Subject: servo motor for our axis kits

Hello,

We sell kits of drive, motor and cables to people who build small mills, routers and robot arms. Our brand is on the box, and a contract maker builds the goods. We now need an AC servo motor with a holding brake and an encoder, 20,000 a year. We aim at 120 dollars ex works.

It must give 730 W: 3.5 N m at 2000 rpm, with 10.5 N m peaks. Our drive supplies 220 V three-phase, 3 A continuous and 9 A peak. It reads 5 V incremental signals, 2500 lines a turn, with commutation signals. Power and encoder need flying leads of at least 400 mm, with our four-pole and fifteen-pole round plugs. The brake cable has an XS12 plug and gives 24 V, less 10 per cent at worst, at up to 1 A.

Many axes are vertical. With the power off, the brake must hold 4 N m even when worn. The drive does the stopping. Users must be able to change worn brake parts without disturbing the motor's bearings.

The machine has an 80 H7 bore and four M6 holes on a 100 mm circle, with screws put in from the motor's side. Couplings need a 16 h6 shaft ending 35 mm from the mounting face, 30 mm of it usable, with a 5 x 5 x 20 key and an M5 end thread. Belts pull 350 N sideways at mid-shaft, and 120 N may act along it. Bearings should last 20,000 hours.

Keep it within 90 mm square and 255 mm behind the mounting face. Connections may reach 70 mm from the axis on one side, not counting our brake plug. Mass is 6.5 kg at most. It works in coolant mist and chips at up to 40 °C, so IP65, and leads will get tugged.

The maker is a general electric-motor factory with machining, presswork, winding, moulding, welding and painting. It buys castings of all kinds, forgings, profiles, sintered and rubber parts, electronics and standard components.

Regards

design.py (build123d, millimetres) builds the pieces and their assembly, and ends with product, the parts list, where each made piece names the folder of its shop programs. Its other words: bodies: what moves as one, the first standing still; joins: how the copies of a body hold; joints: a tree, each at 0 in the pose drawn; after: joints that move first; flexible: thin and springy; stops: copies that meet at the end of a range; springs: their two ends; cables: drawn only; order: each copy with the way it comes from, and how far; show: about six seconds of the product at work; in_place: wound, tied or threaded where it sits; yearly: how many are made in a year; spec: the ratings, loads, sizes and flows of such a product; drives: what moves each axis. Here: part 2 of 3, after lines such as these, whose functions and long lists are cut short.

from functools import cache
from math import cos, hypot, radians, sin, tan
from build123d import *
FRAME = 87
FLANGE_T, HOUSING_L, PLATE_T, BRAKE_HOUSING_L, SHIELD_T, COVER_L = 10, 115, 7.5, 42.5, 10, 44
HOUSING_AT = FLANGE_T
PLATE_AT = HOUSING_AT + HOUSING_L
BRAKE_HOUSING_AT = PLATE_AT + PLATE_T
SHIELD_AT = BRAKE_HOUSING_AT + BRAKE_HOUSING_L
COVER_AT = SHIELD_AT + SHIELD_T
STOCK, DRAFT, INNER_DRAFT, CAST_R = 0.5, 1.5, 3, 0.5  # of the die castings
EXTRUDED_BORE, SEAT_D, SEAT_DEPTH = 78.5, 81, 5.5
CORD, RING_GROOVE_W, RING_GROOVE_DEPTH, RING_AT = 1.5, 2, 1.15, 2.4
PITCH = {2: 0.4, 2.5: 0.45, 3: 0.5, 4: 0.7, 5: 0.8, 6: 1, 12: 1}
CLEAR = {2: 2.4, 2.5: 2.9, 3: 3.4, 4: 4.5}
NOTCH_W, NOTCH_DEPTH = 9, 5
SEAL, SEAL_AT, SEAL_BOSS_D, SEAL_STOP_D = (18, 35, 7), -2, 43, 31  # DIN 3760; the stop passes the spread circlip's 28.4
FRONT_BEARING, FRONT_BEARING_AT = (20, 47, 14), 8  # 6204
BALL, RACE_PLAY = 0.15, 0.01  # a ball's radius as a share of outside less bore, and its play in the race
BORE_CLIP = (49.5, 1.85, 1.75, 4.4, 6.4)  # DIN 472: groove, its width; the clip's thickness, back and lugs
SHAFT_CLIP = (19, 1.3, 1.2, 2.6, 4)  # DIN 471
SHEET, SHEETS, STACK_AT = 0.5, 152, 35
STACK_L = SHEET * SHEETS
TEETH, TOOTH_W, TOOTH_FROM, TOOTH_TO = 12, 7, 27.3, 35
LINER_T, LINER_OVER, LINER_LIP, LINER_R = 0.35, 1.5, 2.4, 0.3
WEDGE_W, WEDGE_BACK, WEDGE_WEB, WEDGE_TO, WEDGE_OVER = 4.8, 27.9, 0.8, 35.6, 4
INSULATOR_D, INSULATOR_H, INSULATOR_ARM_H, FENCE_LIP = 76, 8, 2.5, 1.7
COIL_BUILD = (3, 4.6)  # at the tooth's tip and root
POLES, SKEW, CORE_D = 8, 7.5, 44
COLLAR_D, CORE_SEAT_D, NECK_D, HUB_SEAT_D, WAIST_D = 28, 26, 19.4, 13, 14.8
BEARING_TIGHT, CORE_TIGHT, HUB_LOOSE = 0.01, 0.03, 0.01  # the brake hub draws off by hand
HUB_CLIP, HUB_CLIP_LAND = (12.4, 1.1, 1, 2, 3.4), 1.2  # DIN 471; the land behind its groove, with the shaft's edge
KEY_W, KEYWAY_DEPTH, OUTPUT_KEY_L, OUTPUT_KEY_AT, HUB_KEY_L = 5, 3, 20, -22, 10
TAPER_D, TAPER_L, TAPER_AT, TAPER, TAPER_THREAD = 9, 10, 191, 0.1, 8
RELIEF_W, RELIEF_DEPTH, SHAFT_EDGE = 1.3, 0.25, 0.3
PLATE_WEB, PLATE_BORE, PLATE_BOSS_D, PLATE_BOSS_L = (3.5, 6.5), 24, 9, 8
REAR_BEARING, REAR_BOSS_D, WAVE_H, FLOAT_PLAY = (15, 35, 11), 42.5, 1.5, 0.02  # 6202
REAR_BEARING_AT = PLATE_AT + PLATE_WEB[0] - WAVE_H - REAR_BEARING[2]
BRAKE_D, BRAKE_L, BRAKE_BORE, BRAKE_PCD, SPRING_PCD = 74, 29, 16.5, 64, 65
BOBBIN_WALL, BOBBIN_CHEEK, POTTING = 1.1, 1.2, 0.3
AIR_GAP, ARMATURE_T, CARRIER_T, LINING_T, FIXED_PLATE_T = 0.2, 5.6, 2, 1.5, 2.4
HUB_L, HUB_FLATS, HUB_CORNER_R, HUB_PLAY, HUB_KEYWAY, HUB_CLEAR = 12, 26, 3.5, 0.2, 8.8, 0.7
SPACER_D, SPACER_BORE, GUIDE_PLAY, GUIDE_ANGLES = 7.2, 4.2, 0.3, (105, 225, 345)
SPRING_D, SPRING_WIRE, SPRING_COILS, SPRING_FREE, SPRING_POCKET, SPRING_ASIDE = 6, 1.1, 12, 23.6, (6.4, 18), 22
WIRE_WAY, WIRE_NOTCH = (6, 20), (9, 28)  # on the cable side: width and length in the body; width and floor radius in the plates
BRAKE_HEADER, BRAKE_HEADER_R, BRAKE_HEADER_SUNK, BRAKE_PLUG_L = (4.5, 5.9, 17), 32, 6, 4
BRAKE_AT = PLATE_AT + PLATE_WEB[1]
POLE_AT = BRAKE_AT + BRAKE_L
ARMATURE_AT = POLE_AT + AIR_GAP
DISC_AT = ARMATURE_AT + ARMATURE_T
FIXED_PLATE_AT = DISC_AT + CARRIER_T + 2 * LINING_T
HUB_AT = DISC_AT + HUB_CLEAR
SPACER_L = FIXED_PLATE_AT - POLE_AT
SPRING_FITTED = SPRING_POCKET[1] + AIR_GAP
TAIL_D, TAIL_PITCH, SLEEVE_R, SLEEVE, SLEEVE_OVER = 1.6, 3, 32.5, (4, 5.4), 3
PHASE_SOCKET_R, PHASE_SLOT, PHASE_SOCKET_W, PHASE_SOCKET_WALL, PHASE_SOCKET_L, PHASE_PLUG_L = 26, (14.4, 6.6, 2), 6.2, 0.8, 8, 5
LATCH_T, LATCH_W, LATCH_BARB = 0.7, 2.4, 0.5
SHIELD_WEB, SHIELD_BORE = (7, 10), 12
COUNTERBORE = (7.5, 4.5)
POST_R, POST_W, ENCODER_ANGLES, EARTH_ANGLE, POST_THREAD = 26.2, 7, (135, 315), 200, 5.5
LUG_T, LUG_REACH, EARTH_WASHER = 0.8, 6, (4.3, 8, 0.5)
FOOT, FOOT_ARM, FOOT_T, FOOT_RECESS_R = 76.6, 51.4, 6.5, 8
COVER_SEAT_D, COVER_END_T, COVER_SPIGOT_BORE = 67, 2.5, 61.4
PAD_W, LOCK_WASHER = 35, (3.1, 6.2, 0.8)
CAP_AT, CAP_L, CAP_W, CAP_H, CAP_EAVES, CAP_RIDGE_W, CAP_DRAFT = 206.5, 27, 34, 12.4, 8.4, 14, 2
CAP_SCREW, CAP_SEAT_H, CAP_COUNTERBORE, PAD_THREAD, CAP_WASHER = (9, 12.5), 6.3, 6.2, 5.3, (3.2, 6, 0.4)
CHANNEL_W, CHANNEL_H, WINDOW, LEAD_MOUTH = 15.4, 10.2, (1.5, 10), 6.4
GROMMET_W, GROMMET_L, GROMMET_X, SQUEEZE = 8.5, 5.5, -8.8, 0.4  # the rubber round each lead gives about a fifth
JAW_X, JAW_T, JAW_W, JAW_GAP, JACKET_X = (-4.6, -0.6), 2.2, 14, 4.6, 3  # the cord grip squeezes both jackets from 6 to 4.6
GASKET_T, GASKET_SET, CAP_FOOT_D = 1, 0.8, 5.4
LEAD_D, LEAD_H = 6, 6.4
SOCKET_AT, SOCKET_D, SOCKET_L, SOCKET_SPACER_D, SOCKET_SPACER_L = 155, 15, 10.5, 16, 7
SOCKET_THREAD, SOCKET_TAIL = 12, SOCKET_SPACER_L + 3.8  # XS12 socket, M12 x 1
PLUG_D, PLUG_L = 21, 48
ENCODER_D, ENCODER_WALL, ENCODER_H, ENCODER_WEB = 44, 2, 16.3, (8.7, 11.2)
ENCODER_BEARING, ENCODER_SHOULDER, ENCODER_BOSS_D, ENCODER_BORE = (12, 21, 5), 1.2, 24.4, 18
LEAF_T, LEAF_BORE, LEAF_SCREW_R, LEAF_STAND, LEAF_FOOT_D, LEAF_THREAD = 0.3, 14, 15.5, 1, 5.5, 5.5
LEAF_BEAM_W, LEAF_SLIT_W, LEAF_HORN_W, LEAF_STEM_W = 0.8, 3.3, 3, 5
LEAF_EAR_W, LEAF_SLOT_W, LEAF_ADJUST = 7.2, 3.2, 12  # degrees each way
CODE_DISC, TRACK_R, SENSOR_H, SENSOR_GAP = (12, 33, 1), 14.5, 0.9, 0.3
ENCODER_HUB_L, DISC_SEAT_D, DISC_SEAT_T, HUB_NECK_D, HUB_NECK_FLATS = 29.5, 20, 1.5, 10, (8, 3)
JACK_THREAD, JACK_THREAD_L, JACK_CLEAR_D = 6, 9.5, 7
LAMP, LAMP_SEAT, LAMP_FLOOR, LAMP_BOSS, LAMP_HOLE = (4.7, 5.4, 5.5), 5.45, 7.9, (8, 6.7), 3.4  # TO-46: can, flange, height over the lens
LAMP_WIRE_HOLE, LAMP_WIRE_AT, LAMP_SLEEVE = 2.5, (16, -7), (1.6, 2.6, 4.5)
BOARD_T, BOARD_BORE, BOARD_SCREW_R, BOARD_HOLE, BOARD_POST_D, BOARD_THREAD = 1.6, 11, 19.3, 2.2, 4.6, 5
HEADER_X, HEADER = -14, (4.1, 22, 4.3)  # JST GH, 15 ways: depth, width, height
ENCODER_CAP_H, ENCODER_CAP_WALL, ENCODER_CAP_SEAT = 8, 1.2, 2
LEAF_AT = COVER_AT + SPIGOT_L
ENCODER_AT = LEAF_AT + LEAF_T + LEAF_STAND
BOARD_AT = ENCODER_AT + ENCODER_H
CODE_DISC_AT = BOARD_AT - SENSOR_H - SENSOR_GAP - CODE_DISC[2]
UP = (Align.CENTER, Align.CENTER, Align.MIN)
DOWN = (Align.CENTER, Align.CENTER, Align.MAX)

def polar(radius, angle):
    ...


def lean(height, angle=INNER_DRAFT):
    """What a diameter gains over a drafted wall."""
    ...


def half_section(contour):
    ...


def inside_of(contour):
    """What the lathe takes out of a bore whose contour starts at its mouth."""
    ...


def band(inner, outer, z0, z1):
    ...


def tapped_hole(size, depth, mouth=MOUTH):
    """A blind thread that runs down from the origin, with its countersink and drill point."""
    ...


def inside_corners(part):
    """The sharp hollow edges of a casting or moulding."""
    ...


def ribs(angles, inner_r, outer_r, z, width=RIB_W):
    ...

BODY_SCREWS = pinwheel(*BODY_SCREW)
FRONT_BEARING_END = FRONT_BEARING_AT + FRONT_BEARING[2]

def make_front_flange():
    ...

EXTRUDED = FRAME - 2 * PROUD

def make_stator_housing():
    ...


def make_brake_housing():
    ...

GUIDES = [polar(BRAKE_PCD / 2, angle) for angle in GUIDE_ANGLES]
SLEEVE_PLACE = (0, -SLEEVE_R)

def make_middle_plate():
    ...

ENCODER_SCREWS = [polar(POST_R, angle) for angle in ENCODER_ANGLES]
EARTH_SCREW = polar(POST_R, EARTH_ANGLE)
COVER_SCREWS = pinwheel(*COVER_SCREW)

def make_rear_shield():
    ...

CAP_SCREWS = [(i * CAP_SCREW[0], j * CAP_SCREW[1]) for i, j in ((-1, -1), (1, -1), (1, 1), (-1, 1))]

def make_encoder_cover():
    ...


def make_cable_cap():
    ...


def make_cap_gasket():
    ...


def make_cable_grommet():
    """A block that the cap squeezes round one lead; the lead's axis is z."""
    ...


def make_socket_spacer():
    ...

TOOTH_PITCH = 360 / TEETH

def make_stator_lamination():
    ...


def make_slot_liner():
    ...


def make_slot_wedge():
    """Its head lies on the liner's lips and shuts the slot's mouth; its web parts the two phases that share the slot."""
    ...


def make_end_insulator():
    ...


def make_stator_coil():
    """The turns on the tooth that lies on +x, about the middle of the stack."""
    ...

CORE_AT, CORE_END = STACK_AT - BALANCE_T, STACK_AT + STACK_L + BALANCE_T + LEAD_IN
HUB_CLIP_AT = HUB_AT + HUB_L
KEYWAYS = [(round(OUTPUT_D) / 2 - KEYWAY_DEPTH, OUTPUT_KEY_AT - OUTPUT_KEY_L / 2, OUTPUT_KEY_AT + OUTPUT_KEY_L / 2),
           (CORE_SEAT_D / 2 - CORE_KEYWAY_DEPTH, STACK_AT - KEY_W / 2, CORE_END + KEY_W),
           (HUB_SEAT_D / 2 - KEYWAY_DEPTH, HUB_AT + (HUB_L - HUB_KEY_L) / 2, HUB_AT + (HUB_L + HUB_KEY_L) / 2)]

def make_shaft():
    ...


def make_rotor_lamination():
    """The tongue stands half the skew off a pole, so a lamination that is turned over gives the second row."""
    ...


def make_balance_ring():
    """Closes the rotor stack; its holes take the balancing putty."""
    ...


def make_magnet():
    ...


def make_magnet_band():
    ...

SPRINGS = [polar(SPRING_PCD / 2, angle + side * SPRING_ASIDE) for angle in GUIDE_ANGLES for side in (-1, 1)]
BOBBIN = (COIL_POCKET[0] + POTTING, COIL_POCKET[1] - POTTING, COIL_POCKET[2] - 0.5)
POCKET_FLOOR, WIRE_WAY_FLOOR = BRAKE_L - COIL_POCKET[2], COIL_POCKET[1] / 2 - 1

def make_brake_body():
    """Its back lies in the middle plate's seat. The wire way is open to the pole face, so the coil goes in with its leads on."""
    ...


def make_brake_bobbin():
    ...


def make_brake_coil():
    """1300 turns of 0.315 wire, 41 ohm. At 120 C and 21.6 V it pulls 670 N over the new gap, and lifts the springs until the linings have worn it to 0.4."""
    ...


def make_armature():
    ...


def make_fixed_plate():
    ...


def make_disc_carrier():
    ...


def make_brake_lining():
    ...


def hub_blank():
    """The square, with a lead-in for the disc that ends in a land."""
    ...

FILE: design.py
def hub_bore(d=HUB_SEAT_D):
    with BuildSketch() as bore:
        Circle(d / 2)
        Rectangle(KEY_W + 0.03, HUB_KEYWAY, align=(Align.CENTER, Align.MIN))
    return bore.sketch


def make_brake_hub():
    with BuildPart() as hub:
        add(hub_blank())
        extrude(hub_bore(), amount=HUB_L, mode=Mode.SUBTRACT)
    return hub.part


def make_brake_spacer():
    """Sets the air gap: each set of three is ground to the measured armature and disc, plus the gap."""
    return make_ring(SPACER_BORE, SPACER_D, SPACER_L)


def make_brake_spring():
    return make_ring(SPRING_D - 2 * SPRING_WIRE, SPRING_D, SPRING_FITTED)


# ======================================================================== encoder
LEAF_SCREWS = [polar(LEAF_SCREW_R, angle + 90) for angle in ENCODER_ANGLES]
BOARD_SCREWS = [(0, BOARD_SCREW_R), (0, -BOARD_SCREW_R)]
LAMP_PADS = [(LAMP_WIRE_AT[0] + 0.5, LAMP_WIRE_AT[1] + side) for side in (-1, 1)]  # anode, cathode
ENCODER_BEARINGS_END = ENCODER_AT + ENCODER_SHOULDER + 2 * ENCODER_BEARING[2]
ENCODER_SEAT = [(ENCODER_BEARING[1] + 0.6, ENCODER_WEB[1]), (ENCODER_BEARING[1] + FLOAT_PLAY, ENCODER_WEB[1] - 0.3),
                (ENCODER_BEARING[1] + FLOAT_PLAY, ENCODER_SHOULDER), (ENCODER_BORE, ENCODER_SHOULDER)]
HUB_STOP, HUB_DISC = ENCODER_BEARINGS_END - TAPER_AT, CODE_DISC_AT - TAPER_AT
HUB_JOURNAL_D = ENCODER_BEARING[0] + BEARING_TIGHT
ENCODER_HUB_FRONT = [(HUB_JOURNAL_D - 0.6, 0), (HUB_JOURNAL_D, 0.3), (HUB_JOURNAL_D, HUB_STOP), (14.4, HUB_STOP),
                     (14.4, HUB_DISC - DISC_SEAT_T), (DISC_SEAT_D, HUB_DISC - DISC_SEAT_T), (DISC_SEAT_D, HUB_DISC)]
DISC_SPIGOT_D, DISC_SPIGOT_TO = CODE_DISC[0] - 0.1, HUB_DISC + CODE_DISC[2] + 0.3
ENCODER_HUB_REAR = [(HUB_NECK_D - 0.6, ENCODER_HUB_L), (HUB_NECK_D, ENCODER_HUB_L - 0.3), (HUB_NECK_D, DISC_SPIGOT_TO),
                    (DISC_SPIGOT_D - 0.6, DISC_SPIGOT_TO), (DISC_SPIGOT_D, DISC_SPIGOT_TO - 0.3), (DISC_SPIGOT_D, HUB_DISC)]
ENCODER_HUB_TAPER = [(TAPER_D, 0), (TAPER_D - TAPER * (TAPER_L + 1), TAPER_L + 1), (JACK_CLEAR_D, TAPER_L + 1)]
JACK_FROM = ENCODER_HUB_L - JACK_THREAD_L
ENCODER_HUB_RELIEF = (ENCODER_BEARING[0] - 2 * RELIEF_DEPTH, HUB_STOP - RELIEF_W, HUB_STOP)


@cache
def cast_encoder_body():
    (web_front, web_rear), inner = ENCODER_WEB, ENCODER_D - 2 * ENCODER_WALL
    top = ENCODER_H + STOCK
    with BuildPart() as body:
        revolve(half_section([
            (ENCODER_BORE, 0), (ENCODER_BOSS_D, 0), (ENCODER_BOSS_D + lean(web_front, 2), web_front), (inner - 1 - lean(web_front, 2), web_front, 0.8),
            (inner - 1, 0), (ENCODER_D - lean(top, DRAFT), 0), (ENCODER_D, top), (inner, top), (inner - lean(top - web_rear), web_rear, 0.8),
            (ENCODER_BEARING[1] - 0.6, web_rear), (ENCODER_BEARING[1] - 1.3, ENCODER_SHOULDER + STOCK), (ENCODER_BORE, ENCODER_SHOULDER + STOCK)]))
        # Feet for the leaf, a pad for the lamp, posts for the board
        with Locations((0, 0, -LEAF_STAND)), PolarLocations(LEAF_SCREW_R, 2, ENCODER_ANGLES[0] + 90):
            Cone(LEAF_FOOT_D / 2, (LEAF_FOOT_D + lean(web_front + 2, 2)) / 2, web_front + 2, align=UP)
        extrude(ribs([angle + 90 for angle in ENCODER_ANGLES], ENCODER_BOSS_D / 2 - 1, inner / 2 + 0.5, web_front + STOCK), amount=-web_front, taper=2)
        extrude(ribs([0], ENCODER_BOSS_D / 2 - 1, inner / 2 + 0.5, web_front + STOCK, LAMP_BOSS[0]), amount=LAMP_BOSS[1] - web_front - STOCK, taper=INNER_DRAFT)
        with Locations(*[(x, y, web_rear - STOCK) for x, y in BOARD_SCREWS]):
            Cone(BOARD_POST_D / 2, (BOARD_POST_D - lean(top - web_rear, 2)) / 2, top - web_rear + STOCK, align=UP)
    return body.part


def make_encoder_body():
    with BuildPart() as body:
        add(cast_encoder_body())
        split(bisect_by=Plane.XY.offset(ENCODER_H), keep=Keep.BOTTOM)
        revolve(inside_of(ENCODER_SEAT), mode=Mode.SUBTRACT)
        with Locations((TRACK_R, 0, ENCODER_WEB[1])):
            CounterBoreHole(LAMP_HOLE / 2, LAMP_SEAT / 2, ENCODER_WEB[1] - LAMP_FLOOR, ENCODER_WEB[1] - LAMP_BOSS[1])
        with Locations(LAMP_WIRE_AT):
            Hole(LAMP_WIRE_HOLE / 2)
        with Locations(*[(x, y, ENCODER_H) for x, y in BOARD_SCREWS]):
            add(tapped_hole(2, BOARD_THREAD), mode=Mode.SUBTRACT)
        with Locations(*[Pos(x, y, -LEAF_STAND) * Rot(180, 0, 0) for x, y in LEAF_SCREWS]):
            add(tapped_hole(2.5, LEAF_THREAD), mode=Mode.SUBTRACT)
    return body.part


def make_encoder_hub():
    """Its neck stands out of the cap: a spanner on the flats turns it to the commutation zero and holds it
    while an M4 screw draws it onto the shaft's taper. An M6 screw in its own thread jacks it off again."""
    bore = [(JACK_THREAD, ENCODER_HUB_L), (JACK_THREAD, JACK_FROM), (JACK_CLEAR_D, JACK_FROM), *ENCODER_HUB_TAPER[::-1]]
    across, length = HUB_NECK_FLATS
    with BuildPart() as hub:
        revolve(half_section([*ENCODER_HUB_FRONT, *ENCODER_HUB_REAR[::-1], *bore]))
        root, z0, z1 = ENCODER_HUB_RELIEF
        revolve(band(root, root + 3, z0, z1), mode=Mode.SUBTRACT)
        with Locations((0, 0, ENCODER_HUB_L)), PolarLocations(across / 2, 2):
            Box(HUB_NECK_D, HUB_NECK_D, length, align=(Align.MIN, Align.CENTER, Align.MAX), mode=Mode.SUBTRACT)
    return hub.part


def make_encoder_leaf():
    """The stator coupling. Slits leave a slender beam on each side of a square: two carry the ears on the shield, two the encoder's feet.
    The beams bend for run-out and end float, and take the torque along their length. The ears' arc slots trim the commutation zero."""
    ear, side = ENCODER_ANGLES[0], 2 * LEAF_SCREW_R + LEAF_BEAM_W
    slit_to = LEAF_SCREW_R - LEAF_BEAM_W / 2
    with BuildSketch() as slit:
        Trapezoid(2 * slit_to - hypot(LEAF_HORN_W, LEAF_HORN_W), LEAF_SLIT_W, 45, align=(Align.CENTER, Align.MIN), rotation=90)
        fillet(slit.vertices(), 0.4)
    arcs = [Edge.make_circle(POST_R, start_angle=angle - LEAF_ADJUST, end_angle=angle + LEAF_ADJUST) for angle in ENCODER_ANGLES]
    with BuildPart() as leaf:
        with BuildSketch():
            RectangleRounded(side, side, 3, rotation=ear)
            with PolarLocations(slit_to, 4, ear):
                add(slit.sketch, mode=Mode.SUBTRACT)
            with Locations(*LEAF_SCREWS):
                Circle(LEAF_FOOT_D / 2)
            with PolarLocations((LEAF_SCREW_R + POST_R) / 2, 2, ear):
                Rectangle(POST_R - LEAF_SCREW_R, LEAF_STEM_W)
            for arc in arcs:
                SlotArc(arc, LEAF_EAR_W)
                SlotArc(arc, LEAF_SLOT_W, mode=Mode.SUBTRACT)
            Circle(LEAF_BORE / 2, mode=Mode.SUBTRACT)
            with Locations(*LEAF_SCREWS):
                Circle(CLEAR[2.5] / 2, mode=Mode.SUBTRACT)
        extrude(amount=LEAF_T)
    return leaf.part


def make_encoder_board():
    with BuildPart() as board:
        Cylinder(ENCODER_D / 2, BOARD_T, align=UP)
        Hole(BOARD_BORE / 2)
        with Locations(*BOARD_SCREWS):
            Hole(BOARD_HOLE / 2)
    return board.part


def encoder_cap_room():
    """The inside of the cap with the mouth for the plug, less the two screw wells."""
    inner, depth = ENCODER_D - 2 * ENCODER_CAP_WALL, ENCODER_CAP_H - ENCODER_CAP_WALL
    with BuildPart() as room:
        Cone(inner / 2, (inner - lean(depth, 1)) / 2, depth, align=UP)
        with BuildSketch():
            with Locations((-ENCODER_D / 2, 0)):
                Rectangle(ENCODER_D / 2, HEADER[1] + 2)
        extrude(amount=HEADER[2] + 1.5, taper=3)
        with BuildSketch():
            with PolarLocations(BOARD_SCREW_R + 3, 2, 90):
                SlotCenterToCenter(6, 4.6 + 2 * ENCODER_CAP_WALL)
        extrude(amount=depth, taper=-1, mode=Mode.SUBTRACT)
    return room.part


def make_encoder_cap():
    with BuildPart() as cap:
        Cone(ENCODER_D / 2, (ENCODER_D - lean(ENCODER_CAP_H, 1)) / 2, ENCODER_CAP_H, align=UP)
        fillet(cap.edges().group_by(Axis.Z)[-1], 1)
        add(encoder_cap_room(), mode=Mode.SUBTRACT)
        with BuildSketch(Plane.XY.offset(ENCODER_CAP_SEAT)):
            with PolarLocations(BOARD_SCREW_R + 3, 2, 90):
                SlotCenterToCenter(6, 4.6)
        extrude(amount=ENCODER_CAP_H, taper=-1, mode=Mode.SUBTRACT)
        fillet(inside_corners(cap.part), ENCODER_CAP_WALL / 3)
        with Locations(*BOARD_SCREWS):
            Hole(CLEAR[2] / 2)
        Hole(BOARD_BORE / 2)
    return cap.part


# ======================================================================== bought parts
def make_ring(bore, outer, length):
    with BuildPart() as ring:
        Cylinder(outer / 2, length, align=UP)
        Hole(bore / 2)
    return ring.part


def make_inner_ring(bore, outer, width):
    with BuildPart() as ring:
        add(make_ring(bore, bore + 0.32 * (outer - bore), width))
        with Locations((0, 0, width / 2)):
            Torus((bore + outer) / 4, BALL * (outer - bore) + RACE_PLAY, mode=Mode.SUBTRACT)
    return ring.part


def make_outer_ring(bore, outer, width):
    """With its balls, drawn as the room that they sweep."""
    with BuildPart() as ring:
        add(make_ring(bore + 0.34 * (outer - bore), outer, width))
        chamfer(ring.edges().filter_by(GeomType.CIRCLE).sort_by(SortBy.RADIUS)[-2:], 0.3)
        with Locations((0, 0, width / 2)):
            Torus((bore + outer) / 4, BALL * (outer - bore))
    return ring.part


def make_cap_screw(d, length):
    """ISO 4762."""
    head, key = {3: (5.5, 2.5), 4: (7, 3)}[d]
    with BuildPart() as screw:
        revolve(half_section([(0, -length), (0.76 * d, -length), (d, 0.12 * d - length), (d, 0), (head, 0), (head, 0.9 * d), (0.9 * head, d), (0, d)]))
        with BuildSketch(Plane.XY.offset(d)):
            RegularPolygon(key / 2, 6, major_radius=False)
        extrude(amount=-0.55 * d, mode=Mode.SUBTRACT)
    return screw.part


def make_pan_screw(d, length):
    """ISO 7045."""
    head, height = {2: (4, 1.6), 2.5: (5, 2.1), 3: (5.6, 2.4), 4: (8, 3.1)}[d]
    with BuildPart() as screw:
        revolve(half_section([(0, -length), (0.76 * d, -length), (d, 0.12 * d - length), (d, 0), (head, 0), (head, height, height / 2), (0, height)]))
        with BuildSketch(Plane.XY.offset(height)):
            Rectangle(head / 2, d / 5)
            Rectangle(d / 5, head / 2)
        extrude(amount=-0.6 * height, mode=Mode.SUBTRACT)
    return screw.part


def make_o_ring(seat_d):
    with BuildPart() as ring:
        Torus((seat_d - CORD) / 2, CORD / 2)
    return ring.part


def make_key(length):
    with BuildPart() as key:
        with BuildSketch(Plane.ZX):
            SlotOverall(length, KEY_W)
        extrude(amount=KEY_W)
    return key.part


def make_circlip(groove, thickness, width, lug, way):
    """DIN 471 (way +1, on a shaft) or DIN 472 (way -1, in a bore): it narrows toward its two lugs."""
    seated, free = groove / 2, groove / 2 + way * 0.75 * width
    with BuildPart() as clip:
        with BuildSketch():
            with Locations((-way * width / 4 * (way > 0), 0)):
                Circle(max(seated, free))
            with Locations((-way * width / 4 * (way < 0), 0)):
                Circle(min(seated, free), mode=Mode.SUBTRACT)
            lugs = [polar(seated + way * 0.53 * lug, side * 100 * width / groove) for side in (-1, 1)]
            with Locations(*lugs):
                Circle(0.47 * lug)
                Circle(0.22 * lug, mode=Mode.SUBTRACT)
            Rectangle(groove, width / 2.5, align=(Align.MIN, Align.CENTER), mode=Mode.SUBTRACT)
        extrude(amount=thickness)
    return clip.part


def make_shaft_seal():
    lip, outer, width = SEAL
    with BuildPart() as seal:
        revolve(half_section([(lip + 0.6, 0), (outer + 0.1, 0), (outer + 0.1, width), (outer - 3, width), (outer - 3, 1.6), (lip + 4, 1.6),
                              (lip + 4, width - 1), (lip + 1, width - 1), (lip - 0.5, width - 2), (lip + 1.2, 1.6)]))
    return seal.part


def make_wave_washer():
    """Drawn a tenth into the bearing and the shoulder that it presses on."""
    outer, strip, height = REAR_BEARING[1] - 0.5, 0.4, WAVE_H + 0.2
    crests = [(x * outer / 2.2, (height - strip) * (k % 2)) for k, x in enumerate((-2, -1, 0, 1, 2))]
    with BuildPart() as washer:
        with BuildSketch(Plane.XZ):
            with BuildLine():
                for rise in (0, strip):
                    for (x0, z0), (x1, z1) in zip(crests, crests[1:]):
                        Bezier((x0, z0 + rise), ((x0 + x1) / 2, z0 + rise), ((x0 + x1) / 2, z1 + rise), (x1, z1 + rise))
                for x, z in (crests[0], crests[-1]):
                    Line((x, z), (x, z + strip))
            make_face()
        extrude(amount=outer, both=True)
        add(make_ring(28, outer, height), mode=Mode.INTERSECT)
    return washer.part


def make_lamp():
    """A point source at the focus of the lens in its can, so that the code disc casts a sharp shadow."""
    can, flange, height = LAMP
    with BuildPart() as lamp:
        revolve(half_section([(0, 0), (flange, 0), (flange, 0.4), (can, 0.4), (can, height - 1.5), (0, height - 1.5)]))
        with Locations((0, 0, height)):
            Sphere(can / 2 - 0.3, align=DOWN)
        with GridLocations(0, 2.5, 1, 2):
            Box(0.45, 0.45, 4, align=DOWN)
    return lamp.part


def make_header():
    depth, width, height = HEADER
    with BuildPart() as header:
        Box(depth, width, height, align=UP)
        with Locations((-0.6, 0, 0.7)):
            Box(depth, width - 2, height - 1.4, align=UP, mode=Mode.SUBTRACT)
    return header.part


def make_header_plug():
    depth, width, height = HEADER
    with BuildPart() as plug:
        with Locations((-1.4, 0, 0.7)):
            Box(depth + 1.6, width - 1.96, height - 1.4, align=UP)
    return plug.part


def brake_plug_nose(tight=0):
    depth, width, length = BRAKE_HEADER
    with BuildPart() as nose:
        with BuildSketch(Plane.XY.offset(length)) as keyed:
            Rectangle(depth - 1.4 + tight, width - 1.4 + tight)
            chamfer(keyed.vertices().group_by(Axis.X)[-1], 0.8)
        extrude(amount=-BRAKE_PLUG_L)
    return nose.part


def make_brake_header():
    """Ends the coil's leads; it is potted in the wire way with the coil, and stands through the armature's notch just into the fixed plate's."""
    with BuildPart() as header:
        Box(*BRAKE_HEADER, align=UP)
        add(brake_plug_nose(), mode=Mode.SUBTRACT)
    return header.part


def make_brake_plug():
    depth, width, length = BRAKE_HEADER
    with BuildPart() as plug:
        add(brake_plug_nose(0.04))
        with Locations((0, 0, length)):
            Box(depth, width, BRAKE_PLUG_L, align=UP)
    return plug.part


def make_brake_socket():
    with BuildPart() as socket:
        revolve(half_section([(0, -SOCKET_TAIL), (SOCKET_THREAD, -SOCKET_TAIL), (SOCKET_THREAD, 0), (SOCKET_D, 0), (SOCKET_D, SOCKET_L, 0.5),
                              (SOCKET_D - 3, SOCKET_L), (SOCKET_D - 3, 2), (0, 2)]))
        with PolarLocations(2.6, 3):
            Cylinder(0.5, SOCKET_L - 2, align=UP)
        with Locations((0, 0, SOCKET_L - 4)):  # keyway for the plug's latch
            Box(SOCKET_D, 2.5, 4, align=(Align.MIN, Align.CENTER, Align.MIN), mode=Mode.SUBTRACT)
    return socket.part


def make_round_plug(pins):
    """Cable nut, body and coupling ring; the lead enters at z = 0."""
    with BuildPart() as plug:
        revolve(half_section([(0, 0), (10, 0), (14, 3), (14, 12), (17, 12), (17, 18), (PLUG_D - 1, 20), (PLUG_D - 1, 37), (PLUG_D - 2, 37), (PLUG_D - 2, 38),
                              (PLUG_D, 38), (PLUG_D, PLUG_L, 0.8), (PLUG_D - 4, PLUG_L), (PLUG_D - 4, PLUG_L - 9), (0, PLUG_L - 9)]))
        with BuildSketch(Plane.XY.offset(12)):  # spanner flats of the cable gland
            Circle(PLUG_D / 2)
            RegularPolygon(7.5, 6, major_radius=False, mode=Mode.SUBTRACT)
        extrude(amount=6, mode=Mode.SUBTRACT)
        with Locations((0, 0, PLUG_L - 9)):
            with PolarLocations(5.5, pins):
                Cylinder(0.9 if pins < 5 else 0.5, 7, align=UP)
            with Locations((0, PLUG_D / 2 - 2)):  # key
                Box(2, 2, 9, align=UP)
    return plug.part


def make_earth_lug():
    """A ring terminal with its barrel bent upright."""
    with BuildPart() as lug:
        with BuildSketch():
            Circle(4)
            Rectangle(LUG_REACH + 1.7, 3.4, align=(Align.MIN, Align.CENTER))
            Circle(4.3 / 2, mode=Mode.SUBTRACT)
        extrude(amount=LUG_T)
        with Locations((LUG_REACH, 0)):
            Cylinder(1.6, 7, align=UP)
    return lug.part


def three_poles(z, less=0):
    """The outline of the phase socket and its plug."""
    with BuildSketch(Plane.XY.offset(z)) as outline:
        SlotCenterToCenter(2 * TAIL_PITCH, PHASE_SOCKET_W - 2 * less)
    return outline.sketch


def make_phase_socket():
    """Ends the tails. It passes the rear shield's slot from the front up to its ears, and two wings latch behind the web."""
    web, (length, width, radius) = SHIELD_WEB[1] - SHIELD_WEB[0], PHASE_SLOT
    end, tip, root = TAIL_PITCH + PHASE_SOCKET_W / 2, length / 2 + LATCH_BARB, PHASE_SOCKET_L - 1
    with BuildPart() as socket:
        extrude(three_poles(-web), amount=web + PHASE_SOCKET_L)
        with BuildSketch(Plane.XY.offset(-web)):
            RectangleRounded(length - 0.2, width - 0.2, radius)
        extrude(amount=web - 0.5)
        with Locations((0, 0, -web)), PolarLocations(length / 2, 2):
            Box(3, LATCH_W, 1, align=DOWN)
        with BuildSketch(Plane.XZ):
            Polygon((tip - LATCH_T, 0), (tip, 0), (end, root), (end - LATCH_T, root), align=None)
            mirror(about=Plane.YZ)
        extrude(amount=LATCH_W / 2, both=True)
        add(phase_plug_nose(), mode=Mode.SUBTRACT)
    return socket.part


def phase_plug_nose(tight=0):
    with BuildPart() as nose:
        extrude(three_poles(2, PHASE_SOCKET_WALL - tight), amount=PHASE_SOCKET_L - 2)
        with Locations((TAIL_PITCH + PHASE_SOCKET_W / 2 - PHASE_SOCKET_WALL, 0, 2)):  # key
            Box(1.5, PHASE_SOCKET_W, PHASE_SOCKET_L, align=UP, mode=Mode.SUBTRACT)
    return nose.part


def make_phase_plug():
    with BuildPart() as plug:
        add(phase_plug_nose(0.02))
        extrude(three_poles(PHASE_SOCKET_L), amount=PHASE_PLUG_L)
    return plug.part


# ======================================================================== assembly
MOTOR = Pos(0, 0, FRAME / 2) * Rot(90, 0, 0)
OVER = Rot(0, 180, 0)


def at(z, x=0, y=0, turn=0):
    return MOTOR * Pos(x, y, z) * Rot(0, 0, turn)


def on_cable_side(z, x):
    return at(z, x) * Rot(0, -90, 0)


CAP = on_cable_side(CAP_AT, -FOOT / 2 - GASKET_SET)
LEAD_X = -FOOT / 2 - GASKET_SET - LEAD_H
STACK_END = STACK_AT + STACK_L
SLEEVE_FROM, SLEEVE_TO = PLATE_AT + PLATE_WEB[0] - SLEEVE_OVER, FIXED_PLATE_AT + FIXED_PLATE_T / 2
BRAKE_HEADER_AT = POLE_AT - BRAKE_HEADER_SUNK
PHASE_PLUG_END = COVER_AT + PHASE_SOCKET_L + PHASE_PLUG_L
ENCODER_PLUG = Plane((-75, -56, PLUG_D / 2), z_dir=(0.08, 1, 0))
POWER_PLUG = Plane((-92, -42, PLUG_D / 2), z_dir=(-0.4, 1, 0))

if __name__ == "__main__":
    stator_lamination, rotor_lamination = make_stator_lamination(), make_rotor_lamination()
    liner, wedge, insulator, coil, magnet = make_slot_liner(), make_slot_wedge(), make_end_insulator(), make_stator_coil(), make_magnet()
    balance_ring, lining, spacer, spring = make_balance_ring(), make_brake_lining(), make_brake_spacer(), make_brake_spring()
    grommet, housing_ring, cap_washer = make_cable_grommet(), make_o_ring(SEAT_D), make_ring(*CAP_WASHER)
    small_inner, small_outer = make_inner_ring(*ENCODER_BEARING), make_outer_ring(*ENCODER_BEARING)
    small_bearings = [at(ENCODER_BEARINGS_END - k * ENCODER_BEARING[2]) for k in (2, 1)]
    cap_screw, pan_screw, lock_washer = cache(make_cap_screw), cache(make_pan_screw), make_ring(*LOCK_WASHER)
    assembly = Compound(children=[
        at(HOUSING_AT) * make_stator_housing(),  # Stator housing-1
        at(0) * make_front_flange(),  # Front flange-1
        at(PLATE_AT) * make_middle_plate(),  # Middle plate-1
        at(BRAKE_HOUSING_AT) * make_brake_housing(),  # Brake housing-1
        at(SHIELD_AT) * make_rear_shield(),  # Rear shield-1
        at(COVER_AT) * make_encoder_cover(),  # Encoder cover-1
        *[at(NOTCH_DEPTH, x, y) * OVER * cap_screw(4, 16) for x, y in BODY_SCREWS],  # Flange screw
        *[at(COVER_AT - COUNTERBORE[1], x, y) * cap_screw(4, 65) for x, y in BODY_SCREWS],  # Shield screw
        *[at(COVER_AT + FOOT_T, x, y) * lock_washer for x, y in COVER_SCREWS],  # Lock washer
        *[at(COVER_AT + FOOT_T + LOCK_WASHER[2], x, y) * cap_screw(3, 12) for x, y in COVER_SCREWS],  # Cover screw
        *[at(z) * housing_ring for z in (FLANGE_T + RING_AT, PLATE_AT - RING_AT, BRAKE_HOUSING_AT + RING_AT, SHIELD_AT - RING_AT)],  # Housing seal
        at(COVER_AT + RING_AT) * make_o_ring(COVER_SEAT_D),  # Cover seal-1
        *[at(STACK_AT + k * SHEET) * stator_lamination for k in range(SHEETS)],  # Stator lamination
        *[at(STACK_AT - LINER_OVER, turn=(k + 0.5) * TOOTH_PITCH) * liner for k in range(TEETH)],  # Slot liner
        *[at(STACK_AT - WEDGE_OVER, turn=(k + 0.5) * TOOTH_PITCH) * wedge for k in range(TEETH)],  # Slot wedge
        at(STACK_AT) * OVER * insulator,  # End insulator-1
        at(STACK_END) * insulator,  # End insulator-2
        *[at(STACK_AT + STACK_L / 2, turn=k * TOOTH_PITCH) * coil for k in range(TEETH)],  # Stator coil
        at(0) * make_shaft(),  # Shaft-1
        at(OUTPUT_KEY_AT, y=KEYWAYS[0][0]) * make_key(OUTPUT_KEY_L),  # Output key-1
        *[at(STACK_AT + k * SHEET) * rotor_lamination for k in range(SHEETS // 2)],  # Rotor lamination
        *[at(STACK_AT + (k + 1) * SHEET) * OVER * rotor_lamination for k in range(SHEETS // 2, SHEETS)],  # Rotor lamination
        *[at(z) * balance_ring for z in (CORE_AT, STACK_END)],  # Balance ring
        *[at(STACK_AT + row * STACK_L / 2, turn=k * 360 / POLES + (0.5 - row) * SKEW) * magnet for row in (0, 1) for k in range(POLES)],  # Rotor magnet
        at(STACK_AT) * make_magnet_band(),  # Magnet band-1
        at(FRONT_BEARING_AT) * make_inner_ring(*FRONT_BEARING),  # Front bearing inner-1
        at(FRONT_BEARING_AT) * make_outer_ring(*FRONT_BEARING),  # Front bearing outer-1
        at(FRONT_BEARING_END) * make_circlip(BORE_CLIP[0], *BORE_CLIP[2:], -1),  # Bore circlip-1
        at(FRONT_BEARING_AT - SHAFT_CLIP[2]) * make_circlip(SHAFT_CLIP[0], *SHAFT_CLIP[2:], 1),  # Shaft circlip-1
        at(SEAL_AT) * make_shaft_seal(),  # Shaft seal-1
        at(REAR_BEARING_AT) * make_inner_ring(*REAR_BEARING),  # Rear bearing inner-1
        at(REAR_BEARING_AT) * make_outer_ring(*REAR_BEARING),  # Rear bearing outer-1
        at(REAR_BEARING_AT + REAR_BEARING[2] - 0.1) * make_wave_washer(),  # Wave washer-1
        at(HUB_AT) * make_brake_hub(),  # Brake hub-1
        at(HUB_AT + HUB_L / 2, y=KEYWAYS[2][0]) * make_key(HUB_KEY_L),  # Hub key-1
        at(HUB_CLIP_AT) * make_circlip(HUB_CLIP[0], *HUB_CLIP[2:], 1),  # Hub circlip-1

        at(BRAKE_AT) * make_brake_body(),  # Brake body-1
        at(BRAKE_AT + POCKET_FLOOR) * make_brake_bobbin(),  # Brake bobbin-1
        at(BRAKE_AT + POCKET_FLOOR + BOBBIN_CHEEK) * make_brake_coil(),  # Brake coil-1
        *[at(POLE_AT - SPRING_POCKET[1], x, y) * spring for x, y in SPRINGS],  # Brake spring
        at(ARMATURE_AT) * make_armature(),  # Armature-1
        at(DISC_AT + LINING_T) * make_disc_carrier(),  # Disc carrier-1
        *[at(z) * lining for z in (FIXED_PLATE_AT - LINING_T, DISC_AT)],  # Brake lining
        *[at(POLE_AT, x, y) * spacer for x, y in GUIDES],  # Brake spacer
        at(FIXED_PLATE_AT) * make_fixed_plate(),  # Fixed plate-1
        *[at(FIXED_PLATE_AT + FIXED_PLATE_T, x, y) * cap_screw(4, 50) for x, y in GUIDES],  # Brake screw
        at(BRAKE_HEADER_AT, -BRAKE_HEADER_R) * make_brake_header(),  # Brake header-1
        at(BRAKE_HEADER_AT, -BRAKE_HEADER_R) * make_brake_plug(),  # Brake plug-1
        on_cable_side(SOCKET_AT, -EXTRUDED / 2) * make_socket_spacer(),  # Socket spacer-1
        on_cable_side(SOCKET_AT, -EXTRUDED / 2 - SOCKET_SPACER_L) * Rot(0, 0, 10) * make_brake_socket(),  # Brake socket-1
        at(SLEEVE_FROM, *SLEEVE_PLACE) * make_ring(*SLEEVE, SLEEVE_TO - SLEEVE_FROM),  # Tail sleeve-1
        at(COVER_AT, y=-PHASE_SOCKET_R) * make_phase_socket(),  # Phase socket-1
        at(COVER_AT, y=-PHASE_SOCKET_R) * make_phase_plug(),  # Phase plug-1
        at(LEAF_AT, *EARTH_SCREW, turn=EARTH_ANGLE - 90) * make_earth_lug(),  # Earth lug-1
        at(LEAF_AT + LUG_T, *EARTH_SCREW) * make_ring(*EARTH_WASHER),  # Earth washer-1
        at(LEAF_AT + LUG_T + EARTH_WASHER[2], *EARTH_SCREW) * pan_screw(4, 8),  # Earth screw-1
        at(ENCODER_AT) * make_encoder_body(),  # Encoder body-1
        *[place * small_inner for place in small_bearings],  # Encoder bearing inner
        *[place * small_outer for place in small_bearings],  # Encoder bearing outer
        at(TAPER_AT) * make_encoder_hub(),  # Encoder hub-1
        at(CODE_DISC_AT) * make_ring(*CODE_DISC),  # Code disc-1
        at(ENCODER_AT + LAMP_FLOOR, TRACK_R) * make_lamp(),  # Encoder lamp-1
        at(ENCODER_AT + ENCODER_WEB[0] - 1, *LAMP_WIRE_AT) * make_ring(*LAMP_SLEEVE),  # Lamp sleeve-1
        at(BOARD_AT) * make_encoder_board(),  # Encoder board-1
        at(BOARD_AT + BOARD_T, HEADER_X) * make_header(),  # Board header-1
        at(BOARD_AT + BOARD_T, HEADER_X) * make_header_plug(),  # Board plug-1
        at(BOARD_AT + BOARD_T) * make_encoder_cap(),  # Encoder cap-1
        *[at(BOARD_AT + BOARD_T + ENCODER_CAP_SEAT, x, y) * pan_screw(2, 8) for x, y in BOARD_SCREWS],  # Board screw
        at(LEAF_AT) * make_encoder_leaf(),  # Encoder leaf-1
        *[at(LEAF_AT, x, y) * OVER * pan_screw(2.5, 5) for x, y in LEAF_SCREWS],  # Leaf screw
        *[at(LEAF_AT + LEAF_T, x, y) * pan_screw(3, 5) for x, y in ENCODER_SCREWS],  # Encoder screw
        at(TAPER_AT + ENCODER_HUB_L) * cap_screw(4, 25),  # Hub screw-1
        CAP * Pos(0, 0, -(GASKET_T + GASKET_SET) / 2) * make_cap_gasket(),  # Cap gasket-1
        *[at(CAP_AT + GROMMET_X, LEAD_X, side * GROMMET_W / 2) * grommet for side in (-1, 1)],  # Cable grommet
        CAP * make_cable_cap(),  # Cable cap-1
        *[CAP * Pos(x, y, CAP_SEAT_H) * cap_washer for x, y in CAP_SCREWS],  # Cap washer
        *[CAP * Pos(x, y, CAP_SEAT_H + CAP_WASHER[2]) * cap_screw(3, 12) for x, y in CAP_SCREWS],  # Cap screw
        POWER_PLUG.location * make_round_plug(4),  # Power plug-1
        ENCODER_PLUG.location * make_round_plug(15),  # Encoder plug-1
    ])


# ======================================================================== product
def copies(name, count):
    return [f"{name}-{k + 1}" for k in range(count)]


def spot(z, x=0, y=0):
    """A point of the motor, in the product's frame."""
    return [round(v, 3) for v in (x, -z, y + FRAME / 2)]


def made(name, material, finish):
    return {name: {"folder": name.lower().replace(" ", "_"), "material": material, "finish": finish}}


def put(names, way, travel):
    return {"put": [names] if isinstance(names, str) else names, "from": way, "travel": travel}


def with_washer(screw, washer, way):
    """A screw that goes in with its washer already on it."""
    return [{"group": f"{screw} with washer", "steps": [put(screw, way, 5), put(washer, [-v for v in way], 15)]}, put(f"@{screw} with washer", way, 55)]


def one_by_one(names, way, travel):
    return [put(name, way, travel) for name in names]


REAR, FRONT, CABLE_SIDE, ABOVE = [0, -1, 0], [0, 1, 0], [-1, 0, 0], [0, 0, 1]
BLACK = "#202124 paint"
STATOR_SHEETS, ROTOR_SHEETS = copies("Stator lamination", SHEETS), copies("Rotor lamination", SHEETS)
LINERS, WEDGES, COILS, MAGNETS = copies("Slot liner", TEETH), copies("Slot wedge", TEETH), copies("Stator coil", TEETH), copies("Rotor magnet", 2 * POLES)


def wire(d, colour, *points):
    """A wire inside the motor, through (z, x, y, heading in z, x, y)."""
    return {"d": d, "finish": f"{colour} plastic",
            "through": [["stator", spot(z, x, y), [dx, -dz, dy]] for z, x, y, dz, dx, dy in points]}


def round_the_axis(z, radius, angle, way):
    """A wire's point on a circle about the shaft; way is +1 anticlockwise from the rear."""
    return (z, *polar(radius, angle), 0, *polar(way, angle + 90))


def along(z, x, y, way=1):
    return (z, x, y, way, 0, 0)


def lead(side, bundle, plug):
    start = [spot(z, LEAD_X, side * GROMMET_W / 2) for z in (JACKET_END, CAP_AT - CAP_L / 2)]
    points = [Vector(p) for p in (*start, *bundle, plug.origin)]
    ways = [Vector(FRONT), Vector(FRONT), *[(b - p).normalized() + (p - a).normalized() for a, p, b in zip(points[1:], points[2:], points[3:])], plug.z_dir]
    return {"d": LEAD_D, "finish": "black rubber",
            "through": [["stator", [round(v, 2) for v in p], [round(v, 2) for v in way.normalized()]] for p, way in zip(points, ways)]}


JACKET_END = CAP_AT + JACKET_X
ENCODER_BUNDLE = [(-53, -177, 47), (-63, -163, 45), (-76, -136, 40), (-89, -121, 42), (-100, -111, 47), (-105, -97, 52), (-104, -80, 55), (-99, -64, 53),
                  (-92, -60, 44), (-88, -71, 35), (-84, -90, 30), (-81, -108, 28), (-82, -123, 25), (-87, -140, 23), (-89, -169, 22), (-80, -185, 19),
                  (-65, -191, 16), (-48, -186, 12), (-39, -168, 10), (-45, -152, 10), (-58, -141, 8), (-66, -131, 4), (-71, -113, 4), (-75, -86, 8)]
POWER_BUNDLE = [(-55, -170, 32), (-65, -137, 29), (-71, -121, 35), (-74, -112, 46), (-80, -101, 59), (-88, -92, 66), (-98, -85, 66), (-109, -82, 59),
                (-112, -86, 45), (-105, -97, 34), (-90, -116, 33), (-78, -137, 30), (-81, -157, 25), (-82, -172, 17), (-72, -187, 11), (-51, -193, 5),
                (-36, -179, 4), (-34, -153, 5), (-48, -118, 12), (-70, -88, 17), (-85, -60, 12)]
TIE_Y, TIE = -133, [(-80, 44), (-83, 40), (-85, 32), (-89, 24), (-85, 20), (-75, 23), (-65, 27), (-63, 32), (-70, 39), (-76, 44)]
COIL_END, COIL_R = STACK_END + INSULATOR_ARM_H + sum(COIL_BUILD) / 2, (TOOTH_FROM + TOOTH_TO) / 2
TWIST_TIE = {"d": 1.6, "finish": "black plastic",
             "through": [["stator", [x, TIE_Y, z], [TIE[(k + 1) % len(TIE)][0] - TIE[k - 1][0], 0, TIE[(k + 1) % len(TIE)][1] - TIE[k - 1][1]]]
                         for k, (x, z) in enumerate(TIE)]}
PHASE_COLOURS = ("red", "blue", "black")
POWER_CORES = [(LEAD_X + i * TAIL_D / 2, (j * TAIL_D - GROMMET_W) / 2) for i, j in ((1, -1), (-1, -1), (1, 1), (-1, 1))]  # in the jacket: U, V, W, earth
JUMPER_D, CORE_LEVEL, WIRING = 1.2, CAP_AT + WINDOW[1] - 2, []
for phase, colour in enumerate(PHASE_COLOURS):
    side, tooth, ring = phase - 1, 270 + (phase - 1) * TOOTH_PITCH, TOOTH_FROM + 1.2 + 1.4 * phase
    # Three jumpers in glass sleeving put the phase's four coils in series, and the last coil goes to the star point
    for k in range(3):
        first, level = tooth + 90 * k + 4, COIL_END + 2
        WIRING.append(wire(JUMPER_D, "white", round_the_axis(COIL_END, ring, first, 1), round_the_axis(level, ring, first + 14, 1),
                           round_the_axis(level, ring, first + 68, 1), round_the_axis(COIL_END, ring, first + 82, 1)))
    # The tail: in the sleeve as far as the fixed plate, where nothing moves, and on to the socket in the rear shield
    in_sleeve = Vector(SLEEVE_PLACE) + Vector(polar(0.6 * TAIL_D, 90 - 120 * side))
    WIRING.append(wire(TAIL_D, colour, round_the_axis(COIL_END + 1, SLEEVE_R + 1, tooth, -side) if side else along(COIL_END, in_sleeve.X, in_sleeve.Y),
                       along(SLEEVE_FROM, in_sleeve.X, in_sleeve.Y), along(SLEEVE_TO, in_sleeve.X, in_sleeve.Y),
                       along(SHIELD_AT + SHIELD_WEB[0], side * TAIL_PITCH, -PHASE_SOCKET_R)))
    # The power lead's core: through the window and round the encoder to the phase plug
    level = CORE_LEVEL + 2 * side - 2
    WIRING.append(wire(TAIL_D, colour, along(JACKET_END, *POWER_CORES[phase]), (CORE_LEVEL, -COVER_SEAT_D / 2, -4 + TAIL_D * side, 0, 1, 0),
                       round_the_axis(level, PHASE_SOCKET_R + 1, 212, 1), round_the_axis(level, PHASE_SOCKET_R + 1, 240 + 7 * phase, 1),
                       along(PHASE_PLUG_END, side * TAIL_PITCH, -PHASE_SOCKET_R, -1)))
# Star point: the ends of the three phases, brazed together and sleeved
for first in (150, 180):
    WIRING.append(wire(JUMPER_D, "white", *[round_the_axis(COIL_END + 2 * (k % 2), COIL_R + 2.5, first + k * TOOTH_PITCH / 2, 1) for k in range(3)]))
# The earth core lies in a loop, nearly twice as long as the phases, so that it is the last to be strained
LUG_BARREL, LOOP_R = Vector(EARTH_SCREW) + Vector(polar(LUG_REACH, EARTH_ANGLE - 90)), PHASE_SOCKET_R + 2
WIRING.append(wire(TAIL_D, "green", along(JACKET_END, *POWER_CORES[3]), (CORE_LEVEL, -COVER_SEAT_D / 2, -0.8, 0, 1, 0),
                   round_the_axis(CORE_LEVEL + 5, LOOP_R, 165, -1), round_the_axis(CORE_LEVEL + 5, LOOP_R, 110, -1), along(CORE_LEVEL - 2.5, *polar(LOOP_R, 95), -1),
                   round_the_axis(CORE_LEVEL - 10, LOOP_R, 110, 1), round_the_axis(CORE_LEVEL - 10, LOOP_R, 172, 1), along(LEAF_AT + 7, LUG_BARREL.X, LUG_BARREL.Y, -1)))
PLUG_LEVEL, BRAKE_PLUG_END = BOARD_AT + BOARD_T + HEADER[2] / 2, BRAKE_HEADER_AT + BRAKE_HEADER[2] + BRAKE_PLUG_L
WIRING.append(wire(3.4, "grey", along(JACKET_END, LEAD_X, GROMMET_W / 2), (CORE_LEVEL - 0.5, -FOOT / 2 + 1, GROMMET_W / 2, 0, 1, 0), (PLUG_LEVEL, HEADER_X - 4.2, 2, 0, 1, 0)))
for side, colour, pad in zip((-1, 1), ("red", "black"), LAMP_PADS):
    # The brake coil's lead lies in the wire way; the socket's pigtail passes outside the header and turns down into its plug
    across, outside = 1.25 * side, 1.3 - BRAKE_D / 2
    WIRING.append(wire(1, colour, (POLE_AT - WIRE_WAY[1] + 6, 0.2 - BOBBIN[1] / 2, across, 0, -1, 0), along(BRAKE_HEADER_AT, -BRAKE_HEADER_R, across)))
    WIRING.append(wire(1, colour, (SOCKET_AT, SOCKET_TAIL - SOCKET_SPACER_L - EXTRUDED / 2, across, 0, 1, 0), along(SOCKET_AT + 4, outside, across),
                       along(BRAKE_PLUG_END - BRAKE_PLUG_L, outside, across), (BRAKE_PLUG_END + 4, outside + 1.5, 3 * across, 0, 1, 0),
                       along(BRAKE_PLUG_END, -BRAKE_HEADER_R, across, -1)))
    # The lamp's wire passes the code disc on its way to the board
    hole = (LAMP_WIRE_AT[0], LAMP_WIRE_AT[1] + 0.5 * side)
    WIRING.append(wire(0.6, colour, along(ENCODER_AT + LAMP_FLOOR - 4, TRACK_R, across, -1),
                       (ENCODER_AT + 0.5 - 0.4 * side, (TRACK_R + hole[0]) / 2, (across + hole[1]) / 2, 0, 0.3, -1),
                       along(ENCODER_AT + 4.5, *hole), along(CODE_DISC_AT - 1, *hole), along(BOARD_AT, *pad)))

product = {
    "name": "AC servo motor with brake",
    "yearly": 20000,
    "pieces": {
        **made("Front flange", "aluminium A380", BLACK),
        **made("Stator housing", "aluminium 6063-T6", BLACK),
        **made("Middle plate", "aluminium A380", BLACK),
        **made("Brake housing", "aluminium 6063-T6", BLACK),
        **made("Rear shield", "aluminium A380", BLACK),
        **made("Encoder cover", "aluminium A380", BLACK),
        **made("Cable cap", "aluminium A380", BLACK),
        **made("Cap gasket", "rubber NBR", "black rubber"),
        **made("Cable grommet", "rubber NBR", "black rubber"),
        **made("Socket spacer", "PA6-GF30", "dark grey plastic"),
        # The strip of both stacks comes coated with a bonding varnish, which insulates each sheet from the next
        **made("Stator lamination", "electrical steel M400-50A", "steel"),
        **made("Rotor lamination", "electrical steel M400-50A", "steel"),
        **made("Slot liner", "PET", "white plastic"),
        **made("Slot wedge", "PBT-GF30 V0", "white plastic"),
        **made("End insulator", "PBT-GF30 V0", "white plastic"),
        **made("Shaft", "steel C45", "steel"),
        **made("Balance ring", "brass C260", "brass"),
        **made("Brake body", "mild steel S235", "zinc steel"),
        **made("Brake bobbin", "PBT-GF30 V0", "white plastic"),
        **made("Armature", "steel DC01", "blackened steel"),
        **made("Fixed plate", "steel DC01", "blackened steel"),
        **made("Disc carrier", "stainless steel 304", "stainless steel"),
        **made("Brake lining", "bakelite", "brown plastic"),
        **made("Brake hub", "sintered steel", "steel"),
        **made("Brake spacer", "sintered stainless steel", "stainless steel"),
        **made("Brake spring", "spring steel", "steel"),
        **made("Encoder body", "aluminium A380", "aluminium"),
        **made("Encoder hub", "stainless steel 303", "stainless steel"),
        **made("Encoder leaf", "stainless spring steel 301", "stainless steel"),
        **made("Encoder board", "FR4", "green plastic"),
        **made("Encoder cap", "PBT-GF30 V0", "black plastic"),
        # The coils are wound in place, and drawn as the room that their turns fill
        "Stator coil": {"bought": "enamelled copper winding wire 0.63, class F, coil of 48 turns", "material": "copper", "finish": "copper", "grams": 25},
        "Brake coil": {"bought": "enamelled copper winding wire 0.315, class F, coil of 1300 turns, 24 V 14 W", "material": "copper", "finish": "copper", "grams": 130},
        "Rotor magnet": {"bought": "NdFeB N38SH arc magnet 16.7 x 3.2 x 38", "material": "steel", "finish": "nickel", "grams": 12.4},
        "Magnet band": {"bought": "glass fibre banding tape with epoxy, 0.2", "material": "glass fibre", "finish": "#d9cfa0 plastic", "grams": 4},
        "Front bearing inner": {"bought": "BEARING 6204"},
        "Front bearing outer": {"bought": "BEARING 6204"},
        "Rear bearing inner": {"bought": "BEARING 6202"},
        "Rear bearing outer": {"bought": "BEARING 6202"},
        "Encoder bearing inner": {"bought": "BEARING 6801"},
        "Encoder bearing outer": {"bought": "BEARING 6801"},
        "Bore circlip": {"bought": "circlip DIN 472 47 x 1.75", "material": "spring steel", "finish": "blackened steel", "grams": 7, "flexible": True},
        "Shaft circlip": {"bought": "circlip DIN 471 20 x 1.2", "material": "spring steel", "finish": "blackened steel", "grams": 1.3, "flexible": True},
        "Hub circlip": {"bought": "circlip DIN 471 13 x 1", "material": "spring steel", "finish": "blackened steel", "grams": 0.5, "flexible": True},
        "Wave washer": {"bought": "bearing preload wave washer 28 x 34.5 x 0.4, free height 3", "material": "spring steel", "finish": "blackened steel", "grams": 1, "flexible": True},
        "Shaft seal": {"bought": "rotary shaft seal DIN 3760 AS 18 x 35 x 7 NBR", "material": "rubber NBR", "finish": "black rubber", "grams": 7},
        "Housing seal": {"bought": "ORING 78x1.5"},
        "Cover seal": {"bought": "ORING 64x1.5"},
        "Output key": {"bought": "parallel key DIN 6885 A 5 x 5 x 20", "material": "steel C45", "finish": "steel", "grams": 3.7},
        "Hub key": {"bought": "parallel key DIN 6885 A 5 x 5 x 10", "material": "steel C45", "finish": "steel", "grams": 1.8},
        "Flange screw": {"bought": "ISO4762 M4x16", "finish": "zinc steel"},
        "Shield screw": {"bought": "ISO4762 M4x65", "finish": "zinc steel"},
        "Cover screw": {"bought": "ISO4762 M3x12", "finish": "zinc steel"},
        "Lock washer": {"bought": "lock washer DIN 127 M3", "material": "spring steel", "finish": "zinc steel", "grams": 0.1},
        "Cap screw": {"bought": "ISO4762 M3x12", "finish": "zinc steel"},
        # The washers' teeth bite into the cap, and its screws earth it through the bare threads and joint face of the cover
        "Cap washer": {"bought": "serrated lock washer DIN 6798 A M3", "material": "spring steel", "finish": "zinc steel", "grams": 0.05},
        "Brake screw": {"bought": "ISO4762 M4x50"},
        "Hub screw": {"bought": "ISO4762 M4x25"},
        "Earth washer": {"bought": "serrated lock washer DIN 6798 A M4", "material": "spring steel", "finish": "zinc steel", "grams": 0.1},
        "Earth screw": {"bought": "ISO7045 M4x8"},
        "Encoder screw": {"bought": "ISO7045 M3x5"},
        "Leaf screw": {"bought": "ISO7045 M2.5x5"},
        "Board screw": {"bought": "ISO7045 M2x8"},
        # The disc's chrome side faces the sensor; its track is centred to 0.005 in the spigot's play before the glue is cured
        "Code disc": {"bought": "glass code disc 33 x 12 x 1, 2500 lines with index and 8-pole tracks", "material": "glass", "finish": "clear", "grams": 2},
        "Encoder lamp": {"bought": "infrared encoder LED 850 nm 20 mA, point source with collimating lens, TO-46, parallel within 1 degree",
                         "material": "steel", "finish": "nickel", "grams": 0.3},
        "Board header": {"bought": "header JST SM15B-GHS-TB, 15 ways, 1 A", "material": "PA6", "finish": "white plastic", "grams": 0.6},
        "Board plug": {"bought": "keyed plug JST GHR-15V-S, 15 ways, 1 A", "material": "PBT-GF30", "finish": "white plastic", "grams": 0.4},
        "Earth lug": {"bought": "earth ring terminal M4, bent 90 degrees, 0.75 mm2", "material": "copper", "finish": "tin", "grams": 1},
        "Phase socket": {"bought": "keyed connector socket with panel latches, 3 poles, 500 V 10 A", "material": "PA6", "finish": "yellow plastic", "grams": 1.5},
        "Phase plug": {"bought": "keyed connector plug, 3 poles, 500 V 10 A", "material": "PA6", "finish": "yellow plastic", "grams": 1.5},
        "Brake header": {"bought": "keyed connector socket, 2 poles, 50 V 2 A", "material": "PA6", "finish": "white plastic", "grams": 0.5},
        "Brake plug": {"bought": "keyed connector plug, 2 poles, 50 V 2 A", "material": "PA6", "finish": "white plastic", "grams": 0.2},
        "Tail sleeve": {"bought": "silicone-coated glass sleeving 4 x 0.7, 4 kV, class H", "material": "silicone", "finish": "white plastic", "grams": 0.7},
        "Lamp sleeve": {"bought": "silicone sleeve bush 2.5 x 4.5", "material": "silicone", "finish": "white plastic", "grams": 0.1},
        "Brake socket": {"bought": "round panel socket XS12, 3 pins, 24 V 5 A, IP65", "material": "brass", "finish": "nickel", "grams": 11,
                         "threads": [{"male": True, "d": SOCKET_THREAD, "pitch": PITCH[SOCKET_THREAD], "from": [0, 0, 0], "to": [0, 0, -SOCKET_TAIL]}]},
        "Power plug": {"bought": "keyed round cable plug, 4 pins, 500 V 15 A, IP65", "material": "PA6", "finish": "black plastic", "grams": 22},
        "Encoder plug": {"bought": "keyed round cable plug, 15 pins, 5 V 3 A, IP65", "material": "PA6", "finish": "black plastic", "grams": 22},
    },
    "bodies": {
        "stator": ["Stator housing-1"],
        "rotor": ["Shaft-1", "Output key-1", *ROTOR_SHEETS, *copies("Balance ring", 2), *MAGNETS, "Magnet band-1", "Front bearing inner-1", "Shaft circlip-1",
                  "Rear bearing inner-1", "Brake hub-1", "Hub key-1", "Hub circlip-1", "Encoder hub-1", "Code disc-1",
                  *copies("Encoder bearing inner", 2), "Hub screw-1"],
        "armature": ["Armature-1"],
        "friction disc": ["Disc carrier-1", *copies("Brake lining", 2)],
    },
    # Screws without a lock washer go in with threadlocker, for which no join is listed
    "joins": [
        *[[sheet, "Stator housing-1", "press"] for sheet in STATOR_SHEETS],
        *[[a, b, "glue"] for stack in (STATOR_SHEETS, ROTOR_SHEETS) for a, b in zip(stack, stack[1:])],
        # The winding ties both insulators down and its varnish bonds them
        ["End insulator-1", STATOR_SHEETS[0], "glue"], ["End insulator-2", STATOR_SHEETS[-1], "glue"],
        *[[coil, "End insulator-2", "tie"] for coil in COILS],
        *[[wedge, liner, "glue"] for wedge, liner in zip(WEDGES, LINERS)],
        *[[sheet, "Shaft-1", "press"] for sheet in ROTOR_SHEETS],
        *[[ring, "Shaft-1", "press"] for ring in copies("Balance ring", 2)],
        # Each magnet is bonded to all the sheets under it, and the band is wound round all magnets; one join each is listed
        *[[magnet, ROTOR_SHEETS[SHEETS // 4 + k // POLES * SHEETS // 2], "glue"] for k, magnet in enumerate(MAGNETS)],
        ["Magnet band-1", MAGNETS[0], "tie"],
        ["Output key-1", "Shaft-1", "press"], ["Hub key-1", "Shaft-1", "press"], ["Hub circlip-1", "Shaft-1", "snap"],
        ["Front bearing inner-1", "Shaft-1", "press"], ["Rear bearing inner-1", "Shaft-1", "press"],
        ["Bore circlip-1", "Front flange-1", "snap"], ["Shaft circlip-1", "Shaft-1", "snap"], ["Shaft seal-1", "Front flange-1", "press"],
        ["Brake coil-1", "Brake bobbin-1", "tie"], ["Brake bobbin-1", "Brake body-1", "glue"], ["Brake header-1", "Brake body-1", "glue"],
        *[[lining, "Disc carrier-1", "glue"] for lining in copies("Brake lining", 2)],
        *[[ring, "Encoder hub-1", "press"] for ring in copies("Encoder bearing inner", 2)],
        *[[ring, "Encoder body-1", "glue"] for ring in copies("Encoder bearing outer", 2)],
        ["Code disc-1", "Encoder hub-1", "glue"], ["Encoder lamp-1", "Encoder body-1", "glue"],
        ["Board header-1", "Encoder board-1", "solder"], ["Phase socket-1", "Rear shield-1", "snap"],
        ["Board plug-1", "Board header-1", "press"], ["Phase plug-1", "Phase socket-1", "press"], ["Brake plug-1", "Brake header-1", "press"],
        # Sealant in the socket's thread shuts the water out and locks it
        ["Brake socket-1", "Brake housing-1", "glue"],
        ["Tail sleeve-1", "Middle plate-1", "press"], ["Lamp sleeve-1", "Encoder body-1", "press"],
    ],
